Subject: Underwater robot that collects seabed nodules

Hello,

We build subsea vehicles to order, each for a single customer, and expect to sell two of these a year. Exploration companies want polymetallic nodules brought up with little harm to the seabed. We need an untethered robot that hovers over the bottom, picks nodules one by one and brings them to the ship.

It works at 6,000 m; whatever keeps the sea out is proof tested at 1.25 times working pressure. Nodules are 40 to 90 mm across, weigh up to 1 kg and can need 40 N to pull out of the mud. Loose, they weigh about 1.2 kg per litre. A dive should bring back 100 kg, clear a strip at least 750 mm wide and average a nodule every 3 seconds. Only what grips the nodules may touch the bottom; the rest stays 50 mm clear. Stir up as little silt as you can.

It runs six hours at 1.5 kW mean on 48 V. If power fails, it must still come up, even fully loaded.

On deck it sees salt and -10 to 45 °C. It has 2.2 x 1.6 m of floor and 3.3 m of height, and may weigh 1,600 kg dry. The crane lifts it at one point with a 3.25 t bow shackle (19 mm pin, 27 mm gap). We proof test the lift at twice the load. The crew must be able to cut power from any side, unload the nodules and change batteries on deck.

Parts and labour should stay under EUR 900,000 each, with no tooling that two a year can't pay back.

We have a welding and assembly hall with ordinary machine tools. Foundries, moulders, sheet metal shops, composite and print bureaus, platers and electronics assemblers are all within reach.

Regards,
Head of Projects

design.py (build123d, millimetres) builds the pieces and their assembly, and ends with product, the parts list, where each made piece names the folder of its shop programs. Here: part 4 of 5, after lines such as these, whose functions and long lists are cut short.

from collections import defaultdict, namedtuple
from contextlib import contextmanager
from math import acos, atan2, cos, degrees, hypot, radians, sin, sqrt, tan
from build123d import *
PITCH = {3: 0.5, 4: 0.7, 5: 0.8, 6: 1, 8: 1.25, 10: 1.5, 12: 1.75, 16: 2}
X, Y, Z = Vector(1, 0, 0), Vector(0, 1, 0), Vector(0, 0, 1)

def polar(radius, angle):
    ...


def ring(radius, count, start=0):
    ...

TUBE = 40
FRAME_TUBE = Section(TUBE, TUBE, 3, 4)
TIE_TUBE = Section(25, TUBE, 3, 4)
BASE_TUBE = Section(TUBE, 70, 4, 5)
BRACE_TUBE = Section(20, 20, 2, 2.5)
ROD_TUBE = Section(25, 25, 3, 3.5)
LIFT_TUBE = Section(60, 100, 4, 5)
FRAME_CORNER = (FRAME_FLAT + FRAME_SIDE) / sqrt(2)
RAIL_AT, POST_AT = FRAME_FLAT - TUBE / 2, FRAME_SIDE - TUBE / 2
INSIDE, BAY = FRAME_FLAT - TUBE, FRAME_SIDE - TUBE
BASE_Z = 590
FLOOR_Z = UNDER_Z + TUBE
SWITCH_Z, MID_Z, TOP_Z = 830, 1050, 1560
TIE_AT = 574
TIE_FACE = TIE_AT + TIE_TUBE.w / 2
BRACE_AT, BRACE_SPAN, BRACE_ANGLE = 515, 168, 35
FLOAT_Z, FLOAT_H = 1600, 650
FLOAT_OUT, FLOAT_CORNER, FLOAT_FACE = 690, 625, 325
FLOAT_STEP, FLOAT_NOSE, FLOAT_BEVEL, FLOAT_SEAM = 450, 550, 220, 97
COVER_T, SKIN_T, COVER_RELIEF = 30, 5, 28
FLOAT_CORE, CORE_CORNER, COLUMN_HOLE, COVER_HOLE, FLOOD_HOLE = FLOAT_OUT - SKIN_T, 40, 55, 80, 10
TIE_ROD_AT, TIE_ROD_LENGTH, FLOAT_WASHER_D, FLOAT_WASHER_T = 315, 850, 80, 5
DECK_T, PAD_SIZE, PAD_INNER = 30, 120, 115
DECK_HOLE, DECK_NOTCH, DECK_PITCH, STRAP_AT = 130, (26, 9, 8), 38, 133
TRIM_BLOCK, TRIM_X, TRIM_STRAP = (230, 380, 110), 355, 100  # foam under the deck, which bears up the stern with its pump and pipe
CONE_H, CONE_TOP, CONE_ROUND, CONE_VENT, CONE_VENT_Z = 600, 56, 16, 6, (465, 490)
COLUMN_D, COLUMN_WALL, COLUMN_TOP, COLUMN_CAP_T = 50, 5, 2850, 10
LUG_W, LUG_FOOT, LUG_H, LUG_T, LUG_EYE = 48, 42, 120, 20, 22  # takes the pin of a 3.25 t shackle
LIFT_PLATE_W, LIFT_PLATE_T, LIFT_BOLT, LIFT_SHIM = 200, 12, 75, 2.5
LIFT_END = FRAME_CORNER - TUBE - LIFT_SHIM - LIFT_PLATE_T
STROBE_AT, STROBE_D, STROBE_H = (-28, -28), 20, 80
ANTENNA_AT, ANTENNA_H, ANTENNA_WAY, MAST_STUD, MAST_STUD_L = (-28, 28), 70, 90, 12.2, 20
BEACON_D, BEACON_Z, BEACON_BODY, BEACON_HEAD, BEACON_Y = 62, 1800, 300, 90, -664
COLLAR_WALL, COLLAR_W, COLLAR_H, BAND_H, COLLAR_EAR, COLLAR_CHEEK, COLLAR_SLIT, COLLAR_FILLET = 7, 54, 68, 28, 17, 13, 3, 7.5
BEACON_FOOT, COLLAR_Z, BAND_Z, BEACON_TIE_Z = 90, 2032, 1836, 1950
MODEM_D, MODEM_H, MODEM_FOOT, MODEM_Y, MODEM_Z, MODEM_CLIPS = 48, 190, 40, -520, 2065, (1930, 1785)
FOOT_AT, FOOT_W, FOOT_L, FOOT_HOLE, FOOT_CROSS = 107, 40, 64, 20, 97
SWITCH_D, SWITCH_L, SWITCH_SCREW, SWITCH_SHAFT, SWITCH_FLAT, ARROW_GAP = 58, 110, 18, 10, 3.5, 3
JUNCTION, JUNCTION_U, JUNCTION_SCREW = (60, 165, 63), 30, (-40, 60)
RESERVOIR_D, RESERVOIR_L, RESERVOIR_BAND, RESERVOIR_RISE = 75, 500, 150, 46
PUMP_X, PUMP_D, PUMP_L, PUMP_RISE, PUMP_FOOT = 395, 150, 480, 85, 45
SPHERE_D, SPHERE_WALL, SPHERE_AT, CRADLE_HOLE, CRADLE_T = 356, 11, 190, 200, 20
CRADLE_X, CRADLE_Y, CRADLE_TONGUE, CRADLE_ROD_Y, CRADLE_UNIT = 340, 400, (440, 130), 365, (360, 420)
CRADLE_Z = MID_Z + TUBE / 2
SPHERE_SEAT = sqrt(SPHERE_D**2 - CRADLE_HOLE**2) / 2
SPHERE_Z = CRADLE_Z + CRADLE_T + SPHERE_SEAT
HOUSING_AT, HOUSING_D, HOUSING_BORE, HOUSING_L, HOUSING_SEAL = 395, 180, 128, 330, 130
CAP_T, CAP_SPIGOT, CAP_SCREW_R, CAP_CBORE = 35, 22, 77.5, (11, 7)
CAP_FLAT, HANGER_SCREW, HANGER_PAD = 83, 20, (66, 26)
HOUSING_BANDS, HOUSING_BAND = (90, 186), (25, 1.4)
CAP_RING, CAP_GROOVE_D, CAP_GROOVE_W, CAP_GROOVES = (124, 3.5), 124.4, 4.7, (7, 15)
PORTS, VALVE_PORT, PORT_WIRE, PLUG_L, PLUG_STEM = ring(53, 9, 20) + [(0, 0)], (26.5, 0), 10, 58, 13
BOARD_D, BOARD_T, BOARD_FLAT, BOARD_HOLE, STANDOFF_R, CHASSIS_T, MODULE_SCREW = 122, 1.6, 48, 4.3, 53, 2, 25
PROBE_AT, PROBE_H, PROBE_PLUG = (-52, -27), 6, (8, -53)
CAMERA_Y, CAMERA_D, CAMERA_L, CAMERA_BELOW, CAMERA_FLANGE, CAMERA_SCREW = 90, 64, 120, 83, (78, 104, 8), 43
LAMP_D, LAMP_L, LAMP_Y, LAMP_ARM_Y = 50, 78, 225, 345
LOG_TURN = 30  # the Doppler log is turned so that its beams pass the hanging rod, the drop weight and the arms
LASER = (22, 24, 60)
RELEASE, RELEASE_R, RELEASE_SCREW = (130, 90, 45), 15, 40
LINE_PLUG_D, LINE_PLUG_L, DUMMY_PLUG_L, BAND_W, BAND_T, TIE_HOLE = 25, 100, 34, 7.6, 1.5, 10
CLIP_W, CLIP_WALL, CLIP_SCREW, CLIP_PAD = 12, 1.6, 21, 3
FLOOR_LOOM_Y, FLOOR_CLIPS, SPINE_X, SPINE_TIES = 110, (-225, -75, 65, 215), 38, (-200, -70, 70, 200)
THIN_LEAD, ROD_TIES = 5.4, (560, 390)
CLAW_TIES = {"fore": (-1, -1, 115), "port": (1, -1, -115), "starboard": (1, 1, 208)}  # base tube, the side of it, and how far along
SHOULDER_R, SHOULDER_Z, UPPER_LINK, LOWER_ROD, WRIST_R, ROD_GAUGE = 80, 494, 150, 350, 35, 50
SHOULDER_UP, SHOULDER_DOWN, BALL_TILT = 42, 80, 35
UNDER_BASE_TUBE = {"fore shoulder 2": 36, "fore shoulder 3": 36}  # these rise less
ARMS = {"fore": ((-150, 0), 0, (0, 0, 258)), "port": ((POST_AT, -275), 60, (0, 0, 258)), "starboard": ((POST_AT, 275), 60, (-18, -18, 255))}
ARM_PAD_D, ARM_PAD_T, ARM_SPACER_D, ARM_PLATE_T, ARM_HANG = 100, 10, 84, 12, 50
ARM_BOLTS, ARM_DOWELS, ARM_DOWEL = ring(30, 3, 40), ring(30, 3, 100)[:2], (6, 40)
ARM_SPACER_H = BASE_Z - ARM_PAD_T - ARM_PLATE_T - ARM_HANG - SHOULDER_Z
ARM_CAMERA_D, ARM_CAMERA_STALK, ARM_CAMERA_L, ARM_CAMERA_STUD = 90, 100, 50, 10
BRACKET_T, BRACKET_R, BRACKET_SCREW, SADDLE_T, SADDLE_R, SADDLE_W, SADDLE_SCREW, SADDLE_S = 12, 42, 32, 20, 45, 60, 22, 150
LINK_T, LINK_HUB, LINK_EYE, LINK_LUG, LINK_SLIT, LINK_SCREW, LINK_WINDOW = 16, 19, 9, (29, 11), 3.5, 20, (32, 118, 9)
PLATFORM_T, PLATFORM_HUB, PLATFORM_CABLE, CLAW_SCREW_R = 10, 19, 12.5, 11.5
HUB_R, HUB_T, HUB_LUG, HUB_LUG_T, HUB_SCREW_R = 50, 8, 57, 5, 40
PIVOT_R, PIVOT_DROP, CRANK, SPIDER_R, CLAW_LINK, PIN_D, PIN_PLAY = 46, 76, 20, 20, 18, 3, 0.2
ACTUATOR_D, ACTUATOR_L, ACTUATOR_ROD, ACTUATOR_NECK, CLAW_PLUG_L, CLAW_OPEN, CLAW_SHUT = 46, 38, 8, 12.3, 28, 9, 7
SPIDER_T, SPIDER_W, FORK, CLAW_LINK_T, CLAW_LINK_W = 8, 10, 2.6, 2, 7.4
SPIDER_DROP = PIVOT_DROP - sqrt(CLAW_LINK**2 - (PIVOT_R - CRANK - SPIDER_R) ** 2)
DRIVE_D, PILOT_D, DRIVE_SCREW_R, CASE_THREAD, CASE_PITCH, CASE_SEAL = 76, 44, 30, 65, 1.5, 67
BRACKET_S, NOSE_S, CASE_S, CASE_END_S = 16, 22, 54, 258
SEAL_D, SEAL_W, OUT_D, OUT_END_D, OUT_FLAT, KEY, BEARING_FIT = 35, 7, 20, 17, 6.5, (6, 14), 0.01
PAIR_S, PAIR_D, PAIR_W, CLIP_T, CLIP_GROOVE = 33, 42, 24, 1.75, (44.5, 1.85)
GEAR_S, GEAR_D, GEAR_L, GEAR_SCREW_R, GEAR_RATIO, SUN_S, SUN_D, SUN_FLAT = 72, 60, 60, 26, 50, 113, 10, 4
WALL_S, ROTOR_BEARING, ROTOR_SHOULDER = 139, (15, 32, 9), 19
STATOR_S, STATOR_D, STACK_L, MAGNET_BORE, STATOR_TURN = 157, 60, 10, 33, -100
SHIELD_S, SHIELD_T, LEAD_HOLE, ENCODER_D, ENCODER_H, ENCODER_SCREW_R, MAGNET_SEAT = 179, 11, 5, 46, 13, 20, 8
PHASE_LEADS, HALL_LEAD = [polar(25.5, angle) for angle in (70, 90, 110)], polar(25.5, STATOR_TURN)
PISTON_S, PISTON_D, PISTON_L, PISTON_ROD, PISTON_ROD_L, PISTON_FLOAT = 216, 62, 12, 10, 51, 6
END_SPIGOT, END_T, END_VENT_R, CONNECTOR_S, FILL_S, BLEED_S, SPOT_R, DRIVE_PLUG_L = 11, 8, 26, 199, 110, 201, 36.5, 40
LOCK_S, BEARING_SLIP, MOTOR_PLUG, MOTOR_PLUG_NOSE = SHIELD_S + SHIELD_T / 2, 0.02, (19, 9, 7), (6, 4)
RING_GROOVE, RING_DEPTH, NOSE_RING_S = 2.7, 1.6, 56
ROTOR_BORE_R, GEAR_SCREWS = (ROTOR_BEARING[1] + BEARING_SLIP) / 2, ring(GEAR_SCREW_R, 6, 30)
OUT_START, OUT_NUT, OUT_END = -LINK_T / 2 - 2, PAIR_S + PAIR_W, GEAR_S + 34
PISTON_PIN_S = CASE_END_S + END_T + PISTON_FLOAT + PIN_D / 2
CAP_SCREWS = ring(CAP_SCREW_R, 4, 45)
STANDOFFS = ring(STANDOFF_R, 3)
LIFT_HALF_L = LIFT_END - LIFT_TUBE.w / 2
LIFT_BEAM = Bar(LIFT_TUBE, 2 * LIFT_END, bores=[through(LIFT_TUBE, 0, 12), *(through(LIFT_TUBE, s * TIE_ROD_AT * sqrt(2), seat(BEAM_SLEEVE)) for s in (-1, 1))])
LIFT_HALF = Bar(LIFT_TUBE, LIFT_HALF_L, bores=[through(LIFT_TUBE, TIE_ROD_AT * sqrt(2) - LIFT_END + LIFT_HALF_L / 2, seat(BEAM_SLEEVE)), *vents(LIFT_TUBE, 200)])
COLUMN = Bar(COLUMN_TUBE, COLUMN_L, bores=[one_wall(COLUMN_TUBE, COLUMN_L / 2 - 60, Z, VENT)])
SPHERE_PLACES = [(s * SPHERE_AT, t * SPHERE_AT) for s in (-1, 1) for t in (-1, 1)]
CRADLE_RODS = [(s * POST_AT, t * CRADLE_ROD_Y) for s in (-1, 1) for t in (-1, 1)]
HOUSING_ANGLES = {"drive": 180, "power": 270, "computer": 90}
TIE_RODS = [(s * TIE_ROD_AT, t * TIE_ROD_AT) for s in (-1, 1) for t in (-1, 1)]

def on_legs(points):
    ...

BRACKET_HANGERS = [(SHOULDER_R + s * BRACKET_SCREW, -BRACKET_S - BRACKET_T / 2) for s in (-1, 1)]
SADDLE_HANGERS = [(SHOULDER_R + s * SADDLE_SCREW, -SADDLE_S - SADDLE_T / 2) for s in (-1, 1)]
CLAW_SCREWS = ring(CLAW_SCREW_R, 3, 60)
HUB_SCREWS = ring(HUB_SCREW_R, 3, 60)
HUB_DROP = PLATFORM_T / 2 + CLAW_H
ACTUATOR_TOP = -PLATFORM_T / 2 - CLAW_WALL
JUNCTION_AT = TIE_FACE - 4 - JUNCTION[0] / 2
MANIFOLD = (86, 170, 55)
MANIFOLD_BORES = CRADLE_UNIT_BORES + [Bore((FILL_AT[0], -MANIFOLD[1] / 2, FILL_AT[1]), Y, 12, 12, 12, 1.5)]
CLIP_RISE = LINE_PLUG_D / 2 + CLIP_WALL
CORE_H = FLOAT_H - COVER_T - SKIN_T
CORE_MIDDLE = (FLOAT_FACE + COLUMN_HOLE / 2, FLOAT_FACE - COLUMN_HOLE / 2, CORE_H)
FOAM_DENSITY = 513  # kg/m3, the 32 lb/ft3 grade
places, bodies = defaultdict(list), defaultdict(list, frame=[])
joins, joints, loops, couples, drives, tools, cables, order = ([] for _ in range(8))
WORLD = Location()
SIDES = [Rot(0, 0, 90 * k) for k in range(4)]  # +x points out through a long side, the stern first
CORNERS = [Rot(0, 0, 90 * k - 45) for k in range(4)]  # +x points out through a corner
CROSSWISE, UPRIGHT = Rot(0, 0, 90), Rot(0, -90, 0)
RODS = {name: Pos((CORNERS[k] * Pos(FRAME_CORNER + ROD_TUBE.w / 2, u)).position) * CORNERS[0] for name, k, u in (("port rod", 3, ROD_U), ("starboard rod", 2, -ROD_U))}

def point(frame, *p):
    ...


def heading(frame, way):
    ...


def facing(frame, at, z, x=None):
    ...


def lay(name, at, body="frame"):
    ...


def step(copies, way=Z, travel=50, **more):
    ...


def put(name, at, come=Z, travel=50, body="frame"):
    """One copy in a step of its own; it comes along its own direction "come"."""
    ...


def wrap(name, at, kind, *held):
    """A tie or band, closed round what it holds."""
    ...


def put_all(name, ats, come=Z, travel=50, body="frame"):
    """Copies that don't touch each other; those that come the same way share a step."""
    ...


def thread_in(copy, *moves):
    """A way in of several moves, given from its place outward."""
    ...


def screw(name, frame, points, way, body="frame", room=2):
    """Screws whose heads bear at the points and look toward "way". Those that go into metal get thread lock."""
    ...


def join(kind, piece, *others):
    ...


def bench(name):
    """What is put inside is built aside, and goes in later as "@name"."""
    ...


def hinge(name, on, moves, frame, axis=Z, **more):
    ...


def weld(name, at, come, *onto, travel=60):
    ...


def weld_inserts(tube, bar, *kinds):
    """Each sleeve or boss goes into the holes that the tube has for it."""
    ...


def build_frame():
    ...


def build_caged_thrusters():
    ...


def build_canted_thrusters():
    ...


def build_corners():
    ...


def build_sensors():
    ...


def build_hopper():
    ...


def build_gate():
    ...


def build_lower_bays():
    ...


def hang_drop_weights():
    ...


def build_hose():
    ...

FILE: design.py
def build_ballast():
    """The diving ballast, 70 L, is pumped in on deck through the fill coupling, at 10 bar against the air in the spheres; from 100 m down the flood valves let in more."""
    unit_x = sum(CRADLE_UNIT) / 2
    upper = SPHERE_Z + SPHERE_SEAT
    with bench("tray") as group:
        put("Sphere cradle", Pos(0, 0, CRADLE_Z))
        manifold = Pos(unit_x, 0, CRADLE_Z + CRADLE_T)
        put("Valve manifold", manifold)
        put("Fill coupling", facing(manifold, MANIFOLD_BORES[-1].at, -Y), Z, 15)
        put_all("Washer M8", [facing(WORLD, (x, 0, CRADLE_Z), -Z) for x in CRADLE_UNIT], Z, 5)
        screw("Screw M8 x 35", WORLD, [(x, 0, CRADLE_Z - 1.6) for x in CRADLE_UNIT], -Z)
    step([group], Z, 520)
    put_all("Ballast sphere", [Pos(*p, SPHERE_Z) for p in SPHERE_PLACES], Z, 520)
    with bench("sphere clamp") as group:
        put("Sphere cradle", Pos(0, 0, upper))
        put("Oil compensator", facing(WORLD, (unit_x, 0, upper), -Z, X))
        put_all("Washer M8", [Pos(x, 0, upper + CRADLE_T) for x in CRADLE_UNIT], Z, 5)
        screw("Screw M8 x 35", WORLD, [(x, 0, upper + CRADLE_T + 1.6) for x in CRADLE_UNIT], Z)
    step([group], Z, 340)
    under = MID_Z - TUBE / 2
    put_all("Cradle rod", [Pos(*p, under - 12 + CRADLE_ROD_L) for p in CRADLE_RODS], Z, 420)
    for p in CRADLE_RODS:
        put("Lock nut M8", facing(WORLD, (*p, under), -Z), Z, 140)
    put_all("Washer M8", [Pos(*p, upper + CRADLE_T) for p in CRADLE_RODS], Z, 25)
    put_all("Lock nut M8", [Pos(*p, upper + CRADLE_T + 1.6) for p in CRADLE_RODS], Z, 25)


def build_lifting_cross():
    z = TOP_Z - LIFT_TUBE.h / 2
    with bench("lifting cross") as group:
        beam = put("Lift beam", CORNERS[0] * Pos(0, 0, z))
        halves = [weld("Lift half beam", corner * Pos(LIFT_END - LIFT_HALF_L / 2, 0, z), X, beam) for corner in CORNERS[1::2]]
        for tube, bar in zip((beam, *halves), (LIFT_BEAM, LIFT_HALF, LIFT_HALF)):
            weld_inserts(tube, bar, "Beam sleeve")
        for corner, onto in zip(CORNERS, (beam, halves[0], beam, halves[1])):
            weld("Lift plate", facing(corner, (LIFT_END, 0, TOP_Z), X, Y), Z, onto)
        foot = weld("Column foot", CORNERS[0] * Pos(0, 0, TOP_Z), Z, beam)
        column = weld("Mast column", Pos(0, 0, COLUMN_TOP - COLUMN.length / 2) * UPRIGHT, X, foot)
        cap = weld("Column cap", Pos(0, 0, COLUMN_TOP), Z, column)
        weld("Lifting lug", facing(WORLD, (0, LUG_T / 2, COLUMN_TOP + COLUMN_CAP_T), -Y, X), Y, cap)
    step([group], Z, 130)
    for corner in CORNERS:
        shims = [facing(corner, (LIFT_END + LIFT_PLATE_T, s * LIFT_BOLT, TOP_Z - TUBE / 2), X, Z) for s in (-1, 1)]
        put_all("Washer M12", shims, X, 40)  # picked for thickness, to fill what welding leaves
        screw("Bolt M12 x 55", corner, [(FRAME_CORNER, s * LIFT_BOLT, TOP_Z - TUBE / 2) for s in (-1, 1)], X)


HOUSING_Z = TOP_Z - CAP_T - HOUSING_L
CRADLE_ROD_L = 400
STACKS = {"drive": ["Driver board"] * 9,
          "power": ["Power board", "Main contactor", "Power board", "Power board", "Converter 24 V", "Outlet board", "Outlet board"],
          "computer": ["Outlet board", "Converter 12 V", "Inertial unit", "Network switch", "Vehicle computer", "Vision computer"]}
MODULE_H = {"Main contactor": 40, "Converter 24 V": 26, "Converter 12 V": 22, "Inertial unit": 38, "Network switch": 20, "Vehicle computer": 28, "Vision computer": 42}
STANDOFF_LENGTHS, levels = (25, 35, 50), {}
# The lead at each port of a housing, and the levels of the stack that its wires go to
SOCKETS = {
    "drive": {**{f"{arm} shoulder {k}": [level] for level, (arm, k) in enumerate((
        ("starboard", 1), ("starboard", 2), ("starboard", 3), ("fore", 2), ("fore", 3), ("fore", 1), ("port", 1), ("port", 2), ("port", 3)))}, "drive supply": [0]},
    "power": {"junction box 2": [2, 6], "computer supply": [6], "junction box 3": [2, 6], "drive supply": [0], "junction box 4": [3, 6], "valves": [5],
              "battery 1": [1], "junction box 1": [3, 6], "ballast pump": [0], "battery 2": [1]},
    "computer": {"starboard camera": [0, 3], "deck socket": [3], "Doppler log": [0, 2], "cameras": [0, 3], "fore camera": [0, 3], "computer supply": [0],
                 "antenna": [0, 3], "modem": [0, 4], "port camera": [0, 3], "releases": [0, 4]}}


def housing_frame(kind):
    return Pos(*polar(HOUSING_AT, HOUSING_ANGLES[kind]), HOUSING_Z)

def build_housing(kind):
    """It hangs on two screws in the head rail. With them out it is let down 65, and comes out sideways between the knee braces."""
    at, side = housing_frame(kind), Rot(0, 0, HOUSING_ANGLES[kind])
    with bench(f"{kind} housing") as group:
        base = put("Housing connector cap", at)
        join("glue", base, put("Leak probe", at * Pos(*PROBE_AT, CAP_SPIGOT), Z, 10))
        put("Relief valve", facing(at, (*VALVE_PORT, -CAP_T), -Z), Z, 15)
        for p, name in reversed(list(zip(PORTS, SOCKETS[kind]))):
            heavy = name == "drive supply" or kind == "power" and name not in ("valves", "computer supply")
            put("Power connector" if heavy else "Housing connector", facing(at, (*p, -CAP_T), -Z), Z, 20)
        put_all("Housing O-ring", [at * Pos(0, 0, z) for z in CAP_GROOVES], Z, 25)
        z, rise, levels[kind] = CAP_SPIGOT, STANDOFF_LENGTHS[-1], []
        for name in STACKS[kind]:
            put_all(f"Standoff M4 x {rise}", [at * Pos(*p, z) for p in STANDOFFS], Z, 10)
            z += rise
            levels[kind].append(z)
            if name.endswith("board"):
                put(name, at * Pos(0, 0, z), Z, 10)
                z, rise = z + BOARD_T, STANDOFF_LENGTHS[0]
            else:
                with bench(name.lower()) as module:
                    put("Chassis disc", at * Pos(0, 0, z))
                    put(name, at * Pos(0, 0, z + CHASSIS_T))
                    screw("Screw M4 x 10", at, [(0, s * MODULE_SCREW, z) for s in (-1, 1)], -Z)
                step([module], Z, 15)
                z, rise = z + CHASSIS_T, min(length for length in STANDOFF_LENGTHS if length >= MODULE_H[name] + 5)
        screw("Screw M4 x 10", at, [(*p, z) for p in STANDOFFS], Z)
        tube = put("Housing tube", at, Z, HOUSING_L)
        join("press", tube, *(put("Housing band", at * Pos(0, 0, z), Z, HOUSING_L) for z in HOUSING_BANDS))
        top = facing(at, (0, 0, HOUSING_L), -Z, heading(side, X))
        with bench(f"{kind} blind cap") as cap:
            put("Housing blind cap", top)
            put_all("Housing O-ring", [top * Pos(0, 0, z) for z in CAP_GROOVES], Z, 25)
        step([cap], Z, 30)
        for end in (at, top):
            screw("Screw M6 x 40", end, [(*p, CAP_CBORE[1] - CAP_T) for p in CAP_SCREWS], -Z)
    thread_in(group, -Z * 65, heading(side, X * 330))
    screw("Screw M8 x 30", side, [(INSIDE + FRAME_TUBE.wall, s * HANGER_SCREW, TOP_Z - TUBE / 2) for s in (-1, 1)], X, room=TUBE)


def build_top():
    with bench("deck") as group:
        deck = put("Top deck", Pos(0, 0, TOP_Z))
        block = put("Trim block", Pos(TRIM_X, 0, TOP_Z - TRIM_BLOCK[2]), -Z)
        for s in (-1, 1):
            strap = wrap("Trim strap", facing(WORLD, (TRIM_X, s * TRIM_STRAP, TOP_Z + (DECK_T - TRIM_BLOCK[2]) / 2), Y, -Z), "tie", block)
            join("linked", strap, deck)  # through two holes
    step([group], Z, 1550)
    for side, rail in zip(SIDES, ("Side rail-5", "Hanger rail-1", "Hanger rail-2", "Hanger rail-3")):
        for s in (-1, 1):
            wrap("Deck strap", facing(side, (RAIL_AT, s * STRAP_AT, TOP_Z + (DECK_T - TUBE) / 2), Y, -Z), "tie", rail, deck)

    base, core = Pos(0, 0, FLOAT_Z), Pos(0, 0, FLOAT_Z + COVER_T)
    with bench("float") as group:  # epoxy, filled with microspheres
        under = [put("Float bottom cover", side * base, Y) for side in SIDES[::2]]
        join("glue", *under)
        middle = [put("Float core block", side * core * Pos(FLOAT_FACE - CORE_MIDDLE[0] / 2, FLOAT_FACE - CORE_MIDDLE[1] / 2), Z, 600) for side in SIDES]
        outer = [put("Float side block", side * core * Pos((FLOAT_CORE + FLOAT_FACE) / 2, 0), Z, 600) for side in SIDES]
        for k, side in enumerate(SIDES):
            join("glue", under[k // 2], middle[k], outer[k])
            join("glue", middle[k], middle[k - 1], outer[k])
            slab, strip, nose = (put(f"Float {name}", side * base * Pos(FLOAT_FACE, FLOAT_FACE), X + Y, 100) for name in ("corner slab", "corner strip", "nose"))
            join("glue", slab, outer[k], strip, nose)
            join("glue", strip, outer[(k + 1) % 4], nose)
            join("glue", under[k // 2], *put_all("Float pad", [side * Pos(at, at, TOP_Z + DECK_T) for at in (TIE_ROD_AT, PAD_INNER)], -Z, 15))
            for name in ["Float facing"] if k else ["Float stern facing", "Float stern strip"]:
                join("glue", put(name, facing(side * base, (FLOAT_CORE, 0, 0), X, Y)), outer[k])
        for k in (0, 2):
            join("glue", put("Float top cover", SIDES[k] * core * Pos(0, 0, CORE_H)), middle[k], outer[k + 1])
    step([group], Z, 1400)
    top = FLOAT_Z + FLOAT_H
    put_all("Float tie rod", [Pos(*p, top + 30) for p in TIE_RODS], Z, TIE_ROD_LENGTH)
    for x, y in TIE_RODS:
        thread_in(lay("Lock nut M16", facing(WORLD, (x, y, TOP_Z - LIFT_TUBE.h), -Z)), -Z * 32, X * 2 * x)
    put_all("Float washer", [Pos(*p, top) for p in TIE_RODS], Z, 35)
    put_all("Lock nut M16", [Pos(*p, top + FLOAT_WASHER_T) for p in TIE_RODS], Z, 35)
    cone = put("Mast cone", Pos(0, 0, top), Z, 750)
    join("glue", cone, "Float top cover-1", "Float top cover-2")
    join("glue", cone, *(put(name, Pos(*p, top + CONE_H), Z, 25) for name, p in (("Strobe", STROBE_AT), ("Antenna", ANTENNA_AT))))

    fit_in_collars(BEACON_AT, BEACON_D, "Float side block-4", [("Beacon collar", COLLAR_Z, COLLAR_H), ("Beacon band", BAND_Z, BAND_H)],
                   [("Beacon", BEACON_Z), ("Beacon head", BEACON_Z + BEACON_BODY)])
    fit_in_collars(MODEM_AT, MODEM_D, "Float nose-4", [("Modem collar", MODEM_Z + MODEM_H - COLLAR_H - 4, COLLAR_H)], [("Modem", MODEM_Z)])
    wrap("Beacon tie", BEACON_AT * Pos(0, 0, BEACON_TIE_Z), "tie", "Beacon-1")
    clips = put_all("Bonded clip", [MODEM_LEAD * Pos(0, 0, z) for z in MODEM_CLIPS], -X, 20)
    join("glue", "Float nose-4", *clips)
    join("clamp", clips[1], lay_connector("modem", MODEM_LEAD * Pos(0, 0, MODEM_CLIPS[1] - LINE_PLUG_L / 2), -Z, 90))


BEACON_AT = Pos(-FLOAT_FACE - BEACON_FOOT, BEACON_Y) * Rot(0, 0, 180)
MODEM_AT = Pos(FLOAT_NOSE + MODEM_FOOT, MODEM_Y)
MODEM_LEAD = Pos(FLOAT_NOSE + CLIP_PAD + LINE_PLUG_D / 2, MODEM_Y) * Rot(0, 0, 180)


def fit_in_collars(at, d, onto, rings, unit):
    collars = [put(name, at * Pos(0, 0, z), X, 30) for name, z, _ in rings]
    join("glue", onto, *collars)
    join("clamp", step([lay(name, at * Pos(0, 0, z)) for name, z in unit], Z, 320)[0], *collars)
    screw("Tapping screw 4.8 x 25", at, [(d / 2 + COLLAR_EAR, COLLAR_CHEEK, z + height / 2) for _, z, height in rings], Y)


def build_drive(name, at, lift):
    """One shoulder, with its link raised by "lift". Its z runs from the link toward the end cap. The oil that fills it is left out"""
    link, rotor, s = f"{name} link", f"{name} rotor", lambda station: at * Pos(0, 0, station)
    out, rear = at * Rot(0, 0, lift - 90), heading(at, Z)
    with bench(f"{name} spindle") as spindle:
        shaft = put("Output shaft", out, body=link)
        pair = step([lay("Output bearing inner ring", s(PAIR_S), link), lay("Output bearing outer ring", s(PAIR_S))], rear, 60)
    with bench(f"{name} motor case") as motor_case:
        case_ = put("Drive case", s(CASE_S))
        stator = step([lay(f"Motor {name}", s(STATOR_S) * Rot(0, 0, STATOR_TURN)) for name in ("stack", "windings", "leads")], rear, 110)[0]
    with bench(f"{name} motor rotor") as motor_rotor:  # both bearings are pressed on here, by their inner rings; it then slides in, and its flat finds the sun gear first
        spinner = put("Rotor shaft", at, body=rotor)
        magnets = put("Motor rotor", s(STATOR_S), Z, 45, rotor)
        front, back = (step([lay("Rotor bearing inner ring", s(station), rotor), lay("Rotor bearing outer ring", s(station))], heading(at, way), 40)
                       for station, way in ((WALL_S + 2, -Z), (SHIELD_S, Z)))
    with bench(f"{name} compensator") as compensator:
        plunger = put("Compensator piston", s(PISTON_S))
        put("Piston O-ring", s(PISTON_S + 4 + RING_GROOVE / 2), -Z, 10)
        put("Compensator spring", s(PISTON_S + PISTON_L), Z, 55)
        put("Drive end cap", s(CASE_END_S - END_SPIGOT), Z, 35)
        join("press", plunger, put("Knurled pin 3 x 16", facing(at, (0, 0, PISTON_PIN_S), X), Z, 17))
    with bench(f"{name} drive") as group:
        nose = put("Drive nose", s(NOSE_S))
        step([spindle], rear, 90)
        join("snap", nose, put("Circlip", s(OUT_NUT), Z, 55))
        put("Ring nut", s(OUT_NUT), Z, 55, link)
        join("press", nose, put("Shaft seal", s(NOSE_S + 0.5), -Z, 45))
        join("press", shaft, put("Parallel key", facing(out, (0, OUT_D / 2 - 3.5, 0), Y, Z), Z, 8, link))
        put("Nose O-ring", s(NOSE_RING_S + RING_GROOVE / 2), Z, 20)
        gears = step([lay("Gear ring", s(GEAR_S)), lay("Gear carrier", out * Pos(0, 0, GEAR_S), link), lay("Gear sun", s(SUN_S), rotor)], rear, 42)
        screw("Screw M4 x 70", at, [(*p, GEAR_S + GEAR_L) for p in GEAR_SCREWS], Z)
        step([motor_case], rear, 90)
        step([motor_rotor], rear, 150)
        shield = put("Bearing shield", s(SHIELD_S), Z, 85)
        put("Drive saddle", s(SADDLE_S), Z, 125)
        screw("Oil screw M6 x 10", at, [(SPOT_R, 0, LOCK_S)], X)
        join("press", shield, put("Lead grommet", s(SHIELD_S + SHIELD_T) * Pos(*HALL_LEAD), Z, 75))
        encoder = step([lay("Encoder", s(SHIELD_S + SHIELD_T)), lay("Encoder magnet", s(SHIELD_S + SHIELD_T), rotor)], rear, 75)
        screw("Screw M3 x 20", at, [(*p, SHIELD_S + SHIELD_T + ENCODER_H) for p in ring(ENCODER_SCREW_R, 2)], Z)
        inlet = facing(at, (0, SPOT_R, CONNECTOR_S), Y, X)
        connector, plug = put("Drive connector", inlet, Z, 12), lay("Motor plug", inlet * Pos(0, 0, -7))
        thread_in(plug, heading(at, -Y * 5), heading(at, Z * 70))
        join("press", connector, plug)
        step([compensator], rear, 50)
        screw("Oil screw M6 x 6", at, [(0, SPOT_R, FILL_S)], Y)
        screw("Bleed screw M6 x 6", at, [(SPOT_R, 0, BLEED_S)], X)
        put("Drive bracket", s(BRACKET_S), -Z, 45)
        screw("Screw M6 x 25", at, [(*p, BRACKET_S) for p in ring(DRIVE_SCREW_R, 6)], -Z)
        lever = put("Upper link", at * Rot(0, 0, lift), -Z, 22, link)
        screw("Screw M5 x 20", at * Rot(0, 0, lift), [(-LINK_SCREW, LINK_LUG[1], 0)], Y, link)
    join("press", shaft, pair[0])
    join("press", nose, pair[1])
    join("press", spinner, front[0], back[0])
    join("glue", case_, stator)  # retaining compound
    join("glue", spinner, magnets, encoder[1])
    join("clamp", lever, shaft)
    # Each range is given alone; the controller also bars the mixes of angles at which the arm would meet hose, scoop, frame or itself
    hinge(name, "frame", link, at, -Z, range=[round(lift - UNDER_BASE_TUBE.get(name, SHOULDER_UP), 1), round(lift + SHOULDER_DOWN, 1)])
    hinge(rotor, "frame", rotor, s(STATOR_S), -Z)
    couples.append({"follows": rotor, "drive": name, "ratio": GEAR_RATIO, "between": [gears[2], gears[1]], "unit": True})
    drives.append({"joint": name, "by": [stator, magnets], "rated": 20, "peak": 50, "speed": 180, "brake": False})
    return group


def build_claw(arm, at):
    deck, rod = f"{arm} platform", f"{arm} claw rod"
    legs = [at * Rot(0, 0, 120 * k) for k in range(3)]
    with bench(f"{arm} claw") as group:
        unit = step([lay("Claw actuator", at * Pos(0, 0, ACTUATOR_TOP), deck), lay("Claw push rod", at * Pos(0, 0, SPIDER_T / 2 - SPIDER_DROP), rod)])
        spider = put("Claw spider", at * Pos(0, 0, -SPIDER_DROP), -Z, 15, rod)
        screw("Screw M4 x 16", at, [(0, 0, -SPIDER_DROP - SPIDER_T / 2)], -Z, rod)
        joints.append({"name": f"{arm} claw", "type": "slide", "on": deck, "moves": rod, "at": point(at, 0, 0, -SPIDER_DROP), "axis": [0, 0, 1], "range": [-CLAW_OPEN, CLAW_SHUT]})
        drives.append({"joint": f"{arm} claw", "by": unit, "rated": 300, "peak": 450, "speed": 55, "brake": False})
        for k, leg in enumerate(legs):
            link, finger = f"{arm} claw link {k + 1}", f"{arm} finger {k + 1}"
            upper, lower = Vector(SPIDER_R, 0, -SPIDER_DROP), Vector(PIVOT_R - CRANK, 0, -PIVOT_DROP)
            put("Claw link", facing(leg, (upper + lower) / 2 - Y * CLAW_LINK_T / 2, Y, lower - upper), X, 12, link)
            join("press", spider, put("Spring pin 3 x 10", facing(leg, upper, Y), Z, 11, rod))
            tip = put("Claw finger", leg * Pos(PIVOT_R, 0, -PIVOT_DROP), -Z, 15, finger)
            join("press", tip, put("Knurled pin 3 x 16", facing(leg, lower, Y), Z, 17, finger))
            hinge(link, rod, link, leg * Pos(upper), Y)
            hinge(finger, deck, finger, leg * Pos(PIVOT_R, 0, -PIVOT_DROP), Y)
            loops.append({"between": [link, finger], "at": point(leg, lower), "axis": heading(leg, Y)})
        hub = put("Claw hub", at * Pos(0, 0, -HUB_DROP), Z, 80, deck)
        join("press", hub, *put_all("Knurled pin 3 x 26", [facing(leg, (PIVOT_R, 0, -PIVOT_DROP), Y) for leg in legs], Z, 28, deck))
        put("Claw cone", at * Pos(0, 0, -PLATFORM_T / 2), Z, 55, deck)
        screw("Tapping screw 2.9 x 16", at, [(*p, -HUB_DROP - HUB_T) for p in HUB_SCREWS], -Z, deck)
        put("Platform", at, Z, 15, deck)
        screw("Screw M3 x 20", at, [(*p, PLATFORM_T / 2) for p in CLAW_SCREWS], Z, deck)
        put("Claw connector", at * Pos(0, 0, PLATFORM_T / 2), Z, 10, deck)
    tools.append({"on": hub, "at": point(at, 0, 0, -PIVOT_DROP - 45), "payload_kg": 1})
    return group


def shoulder_lift(wrist):
    """How far the upper link stands above level when its wrist is there, in the leg's coordinates."""
    p, q = SHOULDER_R - wrist.X, SHOULDER_Z - wrist.Z
    return degrees(atan2(q, p) - acos((LOWER_ROD**2 - wrist.Y**2 - UPPER_LINK**2 - p**2 - q**2) / (2 * UPPER_LINK * hypot(p, q))))


def arm_legs(arm):
    centre, turn, _ = ARMS[arm]
    return [Pos(*centre) * Rot(0, 0, turn + 120 * k) for k in range(3)]


def drive_frame(leg):
    return leg * Pos(SHOULDER_R, 0, SHOULDER_Z) * Rot(90, 0, 0)


def platform_frame(arm):
    return Pos(ARMS[arm][2]) * arm_legs(arm)[0]


def build_arm(arm):
    legs, deck = arm_legs(arm), f"{arm} platform"
    wrists = [(leg.inverse() * platform_frame(arm)).position + X * WRIST_R for leg in legs]
    lifts = [shoulder_lift(wrist) for wrist in wrists]
    built = [build_drive(f"{arm} shoulder {k + 1}", drive_frame(leg), lifts[k]) for k, leg in enumerate(legs)]
    plate = legs[0] * Pos(0, 0, SHOULDER_Z + ARM_HANG)
    with bench(f"{arm} arm") as group:
        put("Arm plate", plate)
        for drive in built:
            step([drive], -Z, 100)
        screw("Screw M6 x 25", plate, [(*p, ARM_PLATE_T) for p in on_legs(BRACKET_HANGERS)], Z)
        screw("Screw M6 x 20", plate, [(*p, ARM_PLATE_T) for p in on_legs(SADDLE_HANGERS)], Z)
        spacer = put("Arm spacer", plate * Pos(0, 0, ARM_PLATE_T))
        join("press", spacer, *put_all("Spring pin 6 x 40", [plate * Pos(*p, ARM_PLATE_T + ARM_SPACER_H / 2) for p in ARM_DOWELS], Z, 40))
    step([group], -Z, 150)
    screw("Screw M8 x 45", plate, [(*p, 0) for p in ARM_BOLTS], -Z)
    put("Arm camera", plate, -Z, 120)
    step([build_claw(arm, platform_frame(arm))], -Z, 50)
    for k, (leg, wrist, lift) in enumerate(zip(legs, wrists, lifts)):
        elbow, link = Vector(SHOULDER_R, 0, SHOULDER_Z) + Vector(cos(radians(lift)), 0, sin(radians(lift))) * UPPER_LINK, f"{arm} shoulder {k + 1} link"
        along = (wrist - elbow).normalized()
        for s, hand in ((-1, "a"), (1, "b")):
            name, side = f"{arm} rod {k + 1}{hand}", Y * (s * ROD_GAUGE / 2)
            square = (Y - along * along.Y) * s
            with bench(name) as rod:
                tube = put("Lower rod", facing(leg, (elbow + wrist) / 2 + side, square, along), body=name)
                for ball, way, body in ((elbow, along, link), (wrist, -along, deck)):
                    eye = lay("Ball eye", facing(leg, ball + side, square, way), name)
                    step([eye, lay("Ball stud", facing(leg, ball + side, Y * s, X), body)], heading(leg, -way), 20)
                    join("glue", tube, eye)  # epoxy, in a jig that holds each pair within 0.2
            thread_in(rod, *(heading(leg, move) for move in (Y * s * 10, X * 30, Z * -560)))
            ball = {"type": "ball", "axis": heading(leg, Y)}
            joints.append({"name": f"{arm} elbow {k + 1}{hand}", "on": link, "moves": name, "at": point(leg, elbow + side), "range": [-BALL_TILT, BALL_TILT], **ball})
            if (k, hand) == (0, "a"):
                joints.append({"name": f"{arm} wrist", "on": name, "moves": deck, "at": point(leg, wrist + side), "range": [-BALL_TILT, BALL_TILT], **ball})
            else:
                loops.append({"between": [name, deck], "at": point(leg, wrist + side), **ball})


def build():
    build_frame()
    build_caged_thrusters()
    build_hopper()
    build_ballast()
    build_lower_bays()
    build_corners()
    build_sensors()
    build_lifting_cross()
    for kind in STACKS:
        build_housing(kind)
    for arm in ARMS:
        build_arm(arm)
    build_hose()
    build_canted_thrusters()
    build_top()
    build_harness()
    build_gate()
    hang_drop_weights()


# ================================================================ Harness
Port = namedtuple("Port", "at way")
BLACK, BLUE, ORANGE, GREEN, PIPE = "black rubber", "#1e2f6e rubber", "#e0501e rubber", "#6f7d2a rubber", "stainless steel"
SUPPLY_WIRE, SPUR_WIRE = 3.8, 2  # 10 and 1.5 mm2 in PTFE
TAIL = 4.5  # a lead leaves its connector straight for so many diameters

# Looms: straight runs along a post or a hanging rod, under the hopper or under the sphere tray, where the leads are tied or clipped side by side. Each runs along its own z
Loom = namedtuple("Loom", "at length places")
SEVEN, THREE = ring(8.3, 6) + [(0, 0)], ring(6.4, 3)
POSTS = {"stern port": (0, -1), "stern starboard": (0, 1), "starboard aft": (1, -1), "starboard fore": (1, 1),
         "bow starboard": (2, -1), "bow port": (2, 1), "port fore": (3, -1), "port aft": (3, 1)}
POST_LOOMS = {**{f"{name} post": (name, 960, 785) for name in list(POSTS)[2:]}, "modem post": ("port aft", 1180, 1450)}  # the heights of their ties


def post_frame(name, z):
    side, hand = POSTS[name]
    return SIDES[side] * Pos(RAIL_AT, hand * POST_AT, z)


def post_copy(name):
    return f"Post-{list(POSTS).index(name) + 1}"


def loom(frame, start, end, places):
    way = (Vector(end) - Vector(start)).normalized()
    return Loom(facing(frame, Vector(start) - way * CLIP_W, way), (Vector(end) - Vector(start)).length + 2 * CLIP_W, list(places))


LOOMS = {name: loom(post_frame(post, 0), *((-(TUBE + LINE_PLUG_D) / 2, 0, z) for z in heights), THREE if name == "modem post" else SEVEN)
         for name, (post, *heights) in POST_LOOMS.items()}
LOOMS.update({f"{side} floor {end}": loom(WORLD, *((x, s * FLOOR_LOOM_Y, FLOOR_Z - CLIP_RISE) for x in clips), SEVEN)
              for side, s in (("port", -1), ("starboard", 1)) for end, clips in (("fore", FLOOR_CLIPS[:2]), ("aft", FLOOR_CLIPS[2:]))})
LOOMS.update({name: loom(WORLD, *((s * SPINE_X, -s * y, CRADLE_Z - LINE_PLUG_D / 2) for y in (SPINE_TIES[0], SPINE_TIES[-1])), ways)
              for name, s, ways in (("power spine", -1, THREE), ("signal spine", 1, SEVEN))})
LOOMS.update({name: loom(at, *((-(ROD_TUBE.w + THIN_LEAD) / 2, 0, z) for z in ROD_TIES), [(0, 0)]) for name, at in RODS.items()})
CLAW_ANCHORS = {arm: facing(WORLD, (tube * POST_AT, y, BASE_Z + BASE_TUBE.h / 2), Y * -y, X * -side) for arm, (tube, side, y) in CLAW_TIES.items()}
LOOMS.update({f"{arm} anchor": loom(at, *((-(TUBE + THIN_LEAD) / 2, 0, z) for z in (-1, 1)), [(0, 0)]) for arm, at in CLAW_ANCHORS.items()})

# The points and looms that each lead is drawn through
ROUTES = {
    "canted thruster": [(500, 25, 1005), (515, 80, 1090)],
    "canted thruster tail": [(510, 180, 1520)],
    "level thruster": [(505, 55, 1055)],
    "level thruster tail": [(575, 85, 1260), (575, 50, 1100)],
    "switch": [(605, 10, 925), (530, 105, 825)],
    "switch tail": [(600, -40, 765)],
    "battery 1": [(79, -531, 1081)],
    "battery 2": [(-7, -303, 1060), "power spine", (-57, 307, 1039), (-82, 403, 1101)],
    "junction box 1": [(210, -395, 1055)],
    "junction box 2": [(0, -295, 1055), "power spine"],
    "junction box 3": ["power spine"],
    "drive supply": [(-295, -285, 1015), (-320, -255, 1040), (-335, -95, 1040)],
    "computer supply": [(10, 280, 1060), "signal spine", (65, -280, 1040)],
    "ballast pump": [(145, -420, 1075), (240, -505, 1040), (245, -525, 785), (295, -260, 770)],
    "valves": [(75, -385, 1100), (285, -280, 1100)],
    "caged thruster 1": [(420, -265, 985)],
    "caged thruster 1 tail": [(470, -225, 815), (425, -245, 1135)],
    "caged thruster 2": [(395, 330, 1000)],
    "caged thruster 2 tail": [(460, 205, 835), (430, 160, 1145)],
    "transfer pump tail": [(-370, -250, 1295)],
    "fore shoulder 1": [(-330, -165, 1045), (-360, -260, 1055), (-390, -270, 1010), "bow port post", (-225, -255, 680)],
    "fore shoulder 2": [(-445, 260, 1050), "bow starboard post", (-350, 270, 705)],
    "fore shoulder 3": [(-440, 55, 1045), (-405, 255, 1045), "bow starboard post", (-370, 270, 690), (-310, 105, 615)],
    "fore camera": [(-220, 450, 1050), "starboard fore post", (-290, 350, 750), (-250, 180, 650), (-255, 50, 635), (-165, -85, 565)],
    "fore claw": [(-340, 375, 995), "starboard fore post", (-310, 175, 630), "fore anchor"],
    "port shoulder 1": [(-295, -230, 1060), "bow port post", (-370, -240, 665), (-340, -155, 645), "port floor fore", "port floor aft", (375, -150, 650)],
    "port shoulder 2": [(-325, -180, 1050), (-360, -260, 1065), "bow port post", (-420, -255, 680), (-340, -135, 635), "port floor fore", "port floor aft",
        (240, -80, 620)],
    "port shoulder 3": [(-340, -165, 1035), (-355, -280, 1035), (-455, -285, 1035), "bow port post", (-450, -260, 695), (-395, -230, 680), (-360, -185, 645),
        (-330, -120, 655), "port floor fore", "port floor aft", (210, -305, 565)],
    "port camera": [(40, 305, 1060), "signal spine", (220, -380, 1060), "port aft post", (320, -405, 590), (225, -345, 565)],
    "port claw": [(320, -415, 970), "port aft post", (275, -305, 680), (245, -210, 650), "port anchor"],
    "starboard shoulder 1": [(-410, 245, 1055), "bow starboard post", (-390, 250, 670), (-380, 175, 635), (-305, 115, 675), "starboard floor fore",
        "starboard floor aft", (435, 180, 635)],
    "starboard shoulder 2": [(-450, 230, 1065), "bow starboard post", (-445, 265, 695), (-390, 225, 680), (-350, 160, 630), (-305, 120, 665),
        "starboard floor fore", "starboard floor aft", (215, 205, 565)],
    "starboard shoulder 3": [(-460, 260, 1035), "bow starboard post", (-390, 255, 665), (-340, 155, 645), "starboard floor fore", "starboard floor aft",
        (220, 95, 590)],
    "starboard camera": [(215, 415, 1050), "starboard aft post", (320, 390, 600)],
    "starboard claw": [(300, 415, 970), "starboard aft post", (310, 270, 640), "starboard anchor", (305, 195, 585), (340, 255, 575)],
    "cameras": [(-300, 280, 1015), "bow starboard post", (-380, 275, 780), (-385, 260, 685), (-390, 170, 645)],
    "second camera": [(-380, 260, 665), (-375, 220, 645)],
    "lamp 1": [(-315, -445, 745)],
    "lamp 1 tail": [(-385, -290, 670)],
    "lamp 2 tail": [(-385, -275, 675)],
    "lamp 3 tail": [(-380, 260, 665)],
    "lamp 4": [(-330, 455, 795)],
    "lamp 4 tail": [(-385, 330, 690)],
    "laser 1": [(-325, -395, 950)],
    "laser 1 tail": [(-380, -250, 755), "port rod", (-415, -460, 294), (-525, -576, 134), (-489, -540, 115)],
    "laser 2": [(-395, 325, 950)],
    "laser 2 tail": [(-290, 475, 840), (-390, 485, 620), "starboard rod", (-415, 455, 335), (-390, 430, 310), (-385, 430, 125)],
    "Doppler log": [(-195, 405, 1075), "starboard fore post", (-365, 420, 760), (-305, 415, 565)],
    "depth gauge": [(-320, 435, 580), (-250, 490, 585)],
    "release 1": [(60, 355, 1065), "signal spine", (-35, -285, 1020), (-215, -365, 1010), "port fore post", (-295, -275, 725), (-170, -330, 650)],
    "release 2": [(-135, 420, 1100), "starboard fore post", (-290, 275, 710), (-165, 335, 650)],
    "modem": [(30, 270, 1055), "signal spine", (145, -385, 1050), "modem post", (370, -465, 1505), (405, -445, 1570), (590, -450, 1590), (595, -505, 1595)],
    "modem tail": [(566, -520, 1960)],
    "modem pigtail": [(566, -510, 1955)],
    "antenna": [(-85, 355, 1095), (-115, 410, 1410), (-10, 200, 1595), (-10, 25, 1600), (-22, 22, 1673), (-22, 22, 2765)],
    "deck socket": [(-195, 415, 1090)],
    "sphere 1 pipe": [(-15, -10, 1415), (55, 40, 1315), (260, -20, 1195), (350, -100, 1145)],
    "sphere 2 pipe": [(350, 250, 1415)],
    "sphere 3 pipe": [(350, -235, 1415)],
    "sphere 4 pipe": [(355, 240, 1415), (375, 95, 1175)],
    "suction pipe": [(455, 265, 950)],
    "pump oil line": [(235, -530, 630), (255, -265, 705)],
    "valve oil line": [(485, 0, 1235)],
}


def port(frame, at, way):
    return Port(Vector(point(frame, at)), Vector(heading(frame, way)))


def stations(points, radius, body="frame"):
    """Where the bends begin and end when a cable is drawn through the points."""
    legs = [b - a for a, b in zip(points, points[1:])]
    room = [leg.length * (0.95 if k in (0, len(legs) - 1) else 0.48) for k, leg in enumerate(legs)]
    found = [(points[0], legs[0])]
    for k, (into, out) in enumerate(zip(legs, legs[1:])):
        reach = min(max(radius * tan(radians(into.get_angle(out) / 2)), 1), room[k], room[k + 1])
        found += [(points[k + 1] - into.normalized() * reach, into), (points[k + 1] + out.normalized() * reach, out)]
    return [[body, [round(v, 2) for v in at], [round(v, 4) for v in way.normalized()]] for at, way in found + [(points[-1], legs[-1])]]


def wire(d, finish, frame, *points):
    """A wire inside a housing, bent as tightly as it may be."""
    cables.append({"d": d, "finish": finish, "through": stations([Vector(point(frame, p)) for p in points], 3.4 * d)})


def lead(name, d, finish, start, end, frame=WORLD, onward=()):
    """It takes the next free place in each loom of its route. Gives the place where it leaves the last, where a moulded Y may part it."""
    way, fork, place = [], None, None
    for stop in ROUTES.get(name, ()):
        if stop in LOOMS:
            at, length, free = LOOMS[stop]
            place = free.pop(free.index(place) if place in free else 0)
            way += [Vector(point(at, *place, z)) for z in (-TAIL * d, length + TAIL * d)]
            fork = port(at, (*place, length), Z)
        else:
            way.append(Vector(point(frame, stop)))
    points = [start.at, start.at + start.way * TAIL * d, *way, end.at + end.way * TAIL * d, end.at]
    cables.append({"d": d, "finish": finish, "through": stations(points, 6 * d) + list(onward)})
    return fork


def socket(kind, name):
    return port(housing_frame(kind), (*PORTS[list(SOCKETS[kind]).index(name)], -CAP_T - PLUG_L), -Z)


def feed(kind, name, d, end, finish=BLACK):
    return lead(name, d, finish, socket(kind, name), end)


def outlet(corner, k):
    """One of the moulded leads on the inner face of a junction box."""
    return port(CORNERS[corner], (JUNCTION_AT - JUNCTION[0] / 2, JUNCTION_U + 22 * (k - 3), MID_Z - TUBE / 2 - JUNCTION[2] + 20), -X)


connectors = {}


def lay_connector(label, at, come, travel):
    connectors[label] = port(at, (0, 0, 0), -Z), port(at, (0, 0, LINE_PLUG_L), Z)
    return put("Line connector", at, come, travel)


def tie_on(label, name, size, at, onto):
    wrap(name, at, "tie", lay_connector(label, at * Pos(-(size + LINE_PLUG_D) / 2, 0, -LINE_PLUG_L / 2), -X, 15), onto)


def tie_on_connectors():
    """Each moulded lead of a junction box ends in an in-line connector, but those of the claws, which have a plug at the actuator."""
    lean = Vector(0, sin(radians(BRACE_ANGLE)), cos(radians(BRACE_ANGLE)))
    brace = Vector(BRACE_AT, -BAY, TOP_Z - TUBE - BRACE_SPAN / tan(radians(BRACE_ANGLE))) + lean * 125
    for k, (side, corner) in enumerate(zip(SIDES, CORNERS)):
        tie_on(("canted", k), "Brace tie", BRACE_TUBE.h, facing(side, brace, lean, X), f"Knee brace-{2 * k + 1}")
        tie_on(("level", k), "Post tie", TUBE, side * Pos(RAIL_AT, -POST_AT, 1190), f"Post-{2 * k + 1}")
        tie_on(("switch", k), "Rail tie", TIE_TUBE.h, facing(corner, (TIE_AT, 36, SWITCH_Z), Y, Z), f"Corner tie-{2 * k + 1}")
    for n, k in enumerate((3, 2)):
        tie_on(f"laser {n + 1}", "Rail tie", TIE_TUBE.h, facing(CORNERS[k], (TIE_AT, -36, SWITCH_Z), Y, -Z), f"Corner tie-{2 * k + 1}")
        for m, (u, away) in enumerate(((30, X), (-30, -Z))):
            tie_on(f"lamp {2 * n + m + 1}", "Post tie", TUBE, facing(CORNERS[k], (FRAME_CORNER - TUBE / 2, u, FLOOR_Z - TUBE / 2), Y * (-1) ** n, away), f"Foot corner rail-{k + 1}")
    for label, post, z in (("caged thruster 1", "stern port", 900), ("caged thruster 2", "stern starboard", 900), ("transfer pump", "bow port", 1240), ("deck socket", "starboard fore", 1190)):
        tie_on(label, "Post tie", TUBE, post_frame(post, z), post_copy(post))


def tie_looms():
    for post, *heights in POST_LOOMS.values():
        for z in heights:
            wrap("Post tie", post_frame(post, z), "tie", post_copy(post))
    for s in (-1, 1):
        for y in SPINE_TIES:
            wrap("Tray tie", facing(WORLD, (s * SPINE_X, y, CRADLE_Z + CRADLE_T / 2), Y, Z), "linked", "Sphere cradle-1")
    for k, at in enumerate(RODS.values()):
        for z in ROD_TIES:
            wrap("Rod tie", at * Pos(0, 0, z), "tie", f"Hanging rod-{k + 1}")
    for arm, at in CLAW_ANCHORS.items():
        wrap("Base tie", at, "tie", "Base tube-1" if arm == "fore" else "Base tube-2")


def thruster_tail(number, way):
    return port(places["Thruster"][number], (FOOT_CROSS, 0, way * FOOT_L / 2), Z * way)


def wire_corners():
    for k, corner in enumerate(CORNERS):
        low, high = connectors["canted", k]
        lead("canted thruster", 8, BLACK, outlet(k, 6), low, corner)
        lead("canted thruster tail", 8, BLACK, high, thruster_tail(7 + k, -1), corner)
        low, high = connectors["level", k]
        lead("level thruster", 8, BLACK, outlet(k, 5), low, corner)
        lead("level thruster tail", 8, BLACK, high, thruster_tail(3 + k, (-1) ** k), corner)
        low, high = connectors["switch", k]
        lead("switch", 6, ORANGE, port(corner, (JUNCTION_AT + JUNCTION[0] / 2, 5, 1015), X), high, corner)
        lead("switch tail", 6, BLACK, low, port(corner, (TIE_FACE + 25, 0, SWITCH_Z - SWITCH_D / 2 + 1.5), -Z), corner)


def plug_in(name, d, start, end):
    """A lead from a junction box to its in-line connector, and the unit's own tail from there."""
    near, far = connectors[name][::1 if name == "transfer pump" else -1]
    lead(name, d, BLACK, start, near)
    lead(f"{name} tail", d, BLACK, far, end)


def wire_supply():
    for k, plug in enumerate(places["Battery connector"]):
        feed("power", f"battery {k + 1}", 12, port(plug, (0, 0, PLUG_L), Z), BLUE)
    for corner in range(len(CORNERS)):
        feed("power", f"junction box {corner + 1}", 11, outlet(corner, 0), BLUE)
    feed("power", "drive supply", 11, socket("drive", "drive supply"), BLUE)
    feed("computer", "computer supply", 8, socket("power", "computer supply"), BLUE)
    feed("power", "ballast pump", 11, port(WORLD, (PUMP_X, -PUMP_L / 2, FLOOR_Z + PUMP_RISE + 30), -Y), BLUE)
    feed("power", "valves", 8, manifold_port(-1, 0, 42), GREEN)
    for corner in (0, 1):
        plug_in(f"caged thruster {corner + 1}", 8, outlet(corner, 4), port(places["Thruster"][corner], (FOOT_CROSS, FOOT_W / 2, 0), Y))
    plug_in("transfer pump", 8, outlet(3, 4), port(places["Thruster"][2], (FOOT_CROSS, FOOT_W / 2, 0), Y))


def manifold_port(side, x, z):
    return port(places["Valve manifold"][0], (x, side * MANIFOLD[1] / 2, z), Y * side)


def pipe_ballast():
    for k, (x, y) in enumerate(SPHERE_PLACES):
        side = 1 if y > 0 else -1
        lead(f"sphere {k + 1} pipe", 6, PIPE, port(WORLD, (x + 13, y, SPHERE_Z + SPHERE_D / 2 + 19), X), manifold_port(side, 28 if x > 0 else 8, 25))
    pump = places["Ballast pump"][0]
    lead("suction pipe", 8, PIPE, manifold_port(1, 25, 42), port(pump, (0, PUMP_L / 2, PUMP_RISE + 30), Y))
    lead("pump oil line", 8, GREEN, port(places["Oil reservoir"][0], (RESERVOIR_L / 2 - 45, RESERVOIR_D / 2, RESERVOIR_RISE), Y), port(pump, (0, -PUMP_L / 2, PUMP_RISE - 30), -Y))
    lead("valve oil line", 6, GREEN, port(places["Oil compensator"][0], (83, 0, 95), X), port(places["Valve manifold"][0], (0, 0, MANIFOLD[2]), Z))

def wire_sensors():
    left, right = (port(at, (CAMERA_D / 2, 0, 20), X) for at in places["Camera"])
    lead("second camera", 7, BLACK, feed("computer", "cameras", 7, right), left)
    for k, at in enumerate(places["Lamp"]):
        way = X if heading(at, X)[0] > 0 else -X if heading(at, X)[0] < 0 else Y if heading(at, Y)[0] > 0 else -Y
        plug_in(f"lamp {k + 1}", 6, outlet(3 - k // 2, 1 + k % 2), port(at, way * (LAMP_D / 2 - 7) + Z * 28, way))
    for k, at in enumerate(places["Line laser"]):
        plug_in(f"laser {k + 1}", 5, outlet(3 - k, 3), port(at, (LASER[2] / 2 - 8, 0, 0), -Z))
    fork = feed("computer", "Doppler log", 7, port(places["Doppler log"][0] * Rot(0, 0, 60 + LOG_TURN), (58, 0, 25), X))
    lead("depth gauge", 6, BLACK, fork, port(places["Depth gauge"][0], (-16, 0, 25), -X))
    for k, at in enumerate(places["Weight release"]):
        lead(f"release {k + 1}", 6, BLACK, socket("computer", "releases"), port(at, (-20, (2 * k - 1) * RELEASE[1] / 2, 16), Y * (2 * k - 1)))
    low, high = connectors["modem"]
    feed("computer", "modem", 8, low)
    lead("modem tail", 8, BLACK, high, port(MODEM_AT, (0, 0, MODEM_Z), -Z))
    lead("modem pigtail", 4, "#8a1c1c rubber", port(MODEM_LEAD, (0, -10, MODEM_CLIPS[1] + LINE_PLUG_L / 2 - 22), Z), port(MODEM_AT, (-8, 13, MODEM_Z + 26), -Z))
    feed("computer", "antenna", 6, port(places["Antenna"][0], (0, 0, -MAST_STUD_L), -Z))
    feed("computer", "deck socket", 7, connectors["deck socket"][0])  # a dummy plug takes the place of the deck lead for the dive
    plug = facing(BEACON_AT, (12, 0, BEACON_Z - 100), (0.5, 0, -0.87))
    put("Dummy plug", plug, Z, 20)
    lead("beacon tail", 5, BLACK, port(BEACON_AT, (0, 0, BEACON_Z), -Z), port(plug, (0, 0, 0), -Z))


def wire_arm(arm, box, gap):
    """The claw's lead hangs in a free loop in the gap after one leg, and drops to its plug on the platform."""
    legs, deck = arm_legs(arm), platform_frame(arm) * Rot(0, 0, 120 * gap)
    for k, leg in enumerate(legs):
        at = drive_frame(leg)
        feed("drive", f"{arm} shoulder {k + 1}", 8, port(at, (0, SPOT_R + DRIVE_PLUG_L, CONNECTOR_S), Y))
        front, back, under = CONNECTOR_S - MOTOR_PLUG[1] / 2, CONNECTOR_S + MOTOR_PLUG[1] / 2, SPOT_R - 7 - MOTOR_PLUG[2]
        for (x, y), colour in zip(PHASE_LEADS, ("red", "yellow", "blue")):
            wire(1.6, colour + " plastic", at, (x, y, STATOR_S + 29.5), (x, y, front))
        wire(1.4, "grey plastic", at, (*HALL_LEAD, STATOR_S + 17), (*HALL_LEAD, CONNECTOR_S + 9), (-4, 26, CONNECTOR_S + 9), (-4, 26, back))
        wire(1.4, "grey plastic", at, (0, 16, CONNECTOR_S + 2.5), (0, under, CONNECTOR_S + 2.5))
    feed("computer", f"{arm} camera", 6, port(legs[(gap + 1) % 3], (*polar(ARM_CAMERA_D / 2, 45), SHOULDER_Z + ARM_HANG - ARM_CAMERA_STALK - 10), (X + Y) / sqrt(2)))
    out = Vector(*polar(1, 60))
    loop = [["frame", point(legs[gap], out * 190 + Z * 250), heading(legs[gap], -out)]]
    loop += stations([Vector(point(deck, p)) for p in (out * 45 + Z * 55, Z * 55, Z * (PLATFORM_T / 2 + CLAW_PLUG_L))], 18, f"{arm} platform")
    lead(f"{arm} claw", 4, BLACK, box, port(legs[gap], (175, 150, 400), Z), onward=loop)


# Where the wires meet a board: those from the ports, plus, minus and the bus. On a module they meet its side
PLUGS = {"Driver board": ((-39, 1, 18), (-39, 16, 18), (-39, 20, 18), (-42, 31, 10)), "Power board": ((-36, -5, 10), (3, 20, 15), (-36, 20, 10), (-42, 31, 10)),
         "Outlet board": ((-39, 0, 18), (-16, -34, 14), (-32, -34, 10), (-42, 31, 10))}
MODULE_PLUGS = ((-35, 0, 10), (-35, 22, 8), (-35, 27, 14), (-35, 32, 19))


def wire_housing(kind):
    """The wires rise past the flats of the boards. Supply and bus are trunks, with a crimped spur to each level. The wires from a port to one level are drawn as one"""
    at, inner, outer = housing_frame(kind), -BOARD_FLAT - 3.5, -BOARD_FLAT - 10
    plugs = [[Vector(x, y, z + height) for x, y, height in PLUGS.get(name, MODULE_PLUGS)] for name, z in zip(STACKS[kind], levels[kind])]
    runs = sorted(((p, level) for p, targets in zip(PORTS, SOCKETS[kind].values()) for level in targets), key=lambda run: run[0][1])
    for rank, ((x, y), level) in enumerate(runs):
        lane, end = 40 * (rank / (len(runs) - 1) - 0.5), plugs[level][0]
        wire(2.2, BLACK, at, (x, y, PLUG_STEM - CAP_T), (x, y, CAP_SPIGOT + 9), (0.7 * x - 8, lane, CAP_SPIGOT + 26), (outer, lane, CAP_SPIGOT + 34),
             (outer, lane, end.Z), (end.X, lane, end.Z))

    def trunk(d, spur, colour, y, which, source, loads):
        top, bottom = max(source, *loads), min(source, *loads)
        wire(d, colour + " plastic", at, (inner, y, plugs[bottom][which].Z), (inner, y, plugs[top][which].Z))
        for level in (source, *loads):
            end = plugs[level][which]
            wire(d if level == source else spur, colour + " plastic", at, (inner, y, end.Z), end)

    count = len(plugs)
    supplies = {"drive": [(1, 0, range(1, count), SPUR_WIRE)], "power": [(1, 1, (0, 2, 3, 4), SUPPLY_WIRE), (-1, 4, (5, 6), SUPPLY_WIRE)],
                "computer": [(-1, 0, (1,), SPUR_WIRE), (1, 1, range(2, count), SPUR_WIRE)]}
    for side, source, loads, spur in supplies[kind]:
        trunk(SUPPLY_WIRE, spur, "red", side * 23.5, 1, source, loads)
        trunk(SUPPLY_WIRE, spur, "black", side * 28, 2, source, loads)
    trunk(2, 2, "green", 32.5, 3, 0, range(1, count))
    z = levels[kind][0] + BOARD_T
    wire(1.6, "white plastic", at, (*PROBE_AT, CAP_SPIGOT + PROBE_H), (*PROBE_AT, CAP_SPIGOT + 20), (-50, -34, z - 10), (-50, -34, z + 21), (-20, -38, z + 21), (*PROBE_PLUG, z + 21), (*PROBE_PLUG, z + 8))


def build_harness():
    tie_on_connectors()
    tie_looms()
    wire_corners()
    wire_supply()
    wire_arm("fore", outlet(2, 4), 1)
    wire_arm("port", outlet(0, 3), 0)
    wire_arm("starboard", outlet(1, 3), 2)
    wire_sensors()
    pipe_ballast()
    for kind in STACKS:
        wire_housing(kind)


# ================================================================ Parts list
STAINLESS, STEEL, ALUMINIUM, TITANIUM, ACETAL = "stainless steel 316", "mild steel S235", "aluminium 6061-T6", "titanium grade 2", "acetal (POM)"
YELLOW = "#e2c31e"


def copies(name, piece):
    return [at * piece for at in places[name]]


def made(material, finish, *names, **more):
    return {name: {"folder": name.lower().replace(" ", "_"), "material": material, "finish": finish, **more} for name in names}


def female(bores):
    return [{"male": False, "d": b.d, "pitch": b.pitch or PITCH[b.d], "from": list(b.at), "to": list(Vector(b.at) + b.way * b.thread)} for b in bores]


def axial(male, d, pitch, start, end):
    return {"male": male, "d": d, "pitch": pitch, "from": [0, 0, start], "to": [0, 0, end]}


def bought(name, material, finish, grams, threads=(), **more):
    return {"bought": name, "material": material, "finish": finish, "grams": grams, **({"threads": list(threads)} if threads else {}), **more}


def foam_block(piece):
    name = "syntactic buoyancy block sawn to {:.0f} x {:.0f} x {:.0f}, {} kg/m3, 6000 m".format(*piece.bounding_box().size, FOAM_DENSITY)
    return bought(name, "glass microspheres in epoxy", YELLOW + " paint", round(piece.volume * FOAM_DENSITY / 1e6))


def standard(name):
    return {"bought": name if name.startswith("ISO7040") else name + " A4", "material": STAINLESS, "finish": "stainless steel"}


def screws():
    kinds = {"Screw M": "ISO4762 M", "Button screw M": "ISO7380 M", "Tapping screw ": "TAPPING ", "Bolt M": "ISO4017 M", "Lock nut M": "ISO7040 M", "Washer M": "ISO7089 M"}
    return {name: standard(name.replace(kind, code).replace(" x ", "x")) for name in places for kind, code in kinds.items() if name.startswith(kind)}


def picking_round():
    """Each arm dips below the keel, grips, lifts the nodule, carries it over the lip of the scoop and lets go, while the thrusters hold the hover."""
    bed, carry, grip, toward_scoop = 85, 245, -2, {"fore": (220, 0), "port": (-115, 183), "starboard": (-115, -183)}
    spinning = [joint["name"] for joint in joints if "thruster" in joint["name"] or "pump" in joint["name"]]
    show = []
    for beat in range(5):
        move = {name: 360 * (beat + 1) for name in spinning}
        for arm, (_, _, home) in ARMS.items():
            below, lip = (0, 0, bed), (*toward_scoop[arm], carry)
            goal, move[f"{arm} claw"] = [(below, -CLAW_OPEN), (below, grip), (home, grip), (lip, grip), (lip, -CLAW_OPEN)][beat]
            for k, leg in enumerate(arm_legs(arm)):
                drawn, moved = (shoulder_lift((leg.inverse() * Pos(p) * leg).position + X * WRIST_R) for p in (home, goal))
                move[f"{arm} shoulder {k + 1}"] = round(drawn - moved, 1)
        show.append({"move": move, "seconds": (1.3, 0.7, 1, 1.5, 0.8)[beat]})
    return show


THRUSTER = "rim-driven subsea thruster, brushless motor with Hall sensors and built-in drive, 48 V 600 W, 150 N, 6000 m"
GEARBOX = "planetary gearbox set 60 mm, 50 to 1, 25 N m, hollow output"
MOTOR = "frameless torque motor 60 x 10, bore 33, 0.5 N m, Hall sensors"
ENCODER = "multi-turn absolute magnetic encoder kit 46 mm, 17 bit, SSI, 3.3 V"
PAIR = "matched pair of angular-contact ball bearings 7004 DB, 20 x 42 x 24"
BALL_JOINT = "ball joint M5, 12 mm ball, 38 deg tilt"
ACTUATOR = "oil-filled subsea linear actuator with bladder compensator, brushless motor, encoder and built-in drive, 24 V 25 W, 300 N, stroke 16, 6000 m"
RUNNERS = "heavy stainless telescopic runner 270 x 50 x 30, stroke 290, with end stops, 600 N"
SWITCH = "subsea rotary magnetic switch with detents, 60 V 0.5 A, 6000 m"
BEACON = "acoustic relocation beacon with its own cells, 6000 m"

if __name__ == "__main__":
    build()
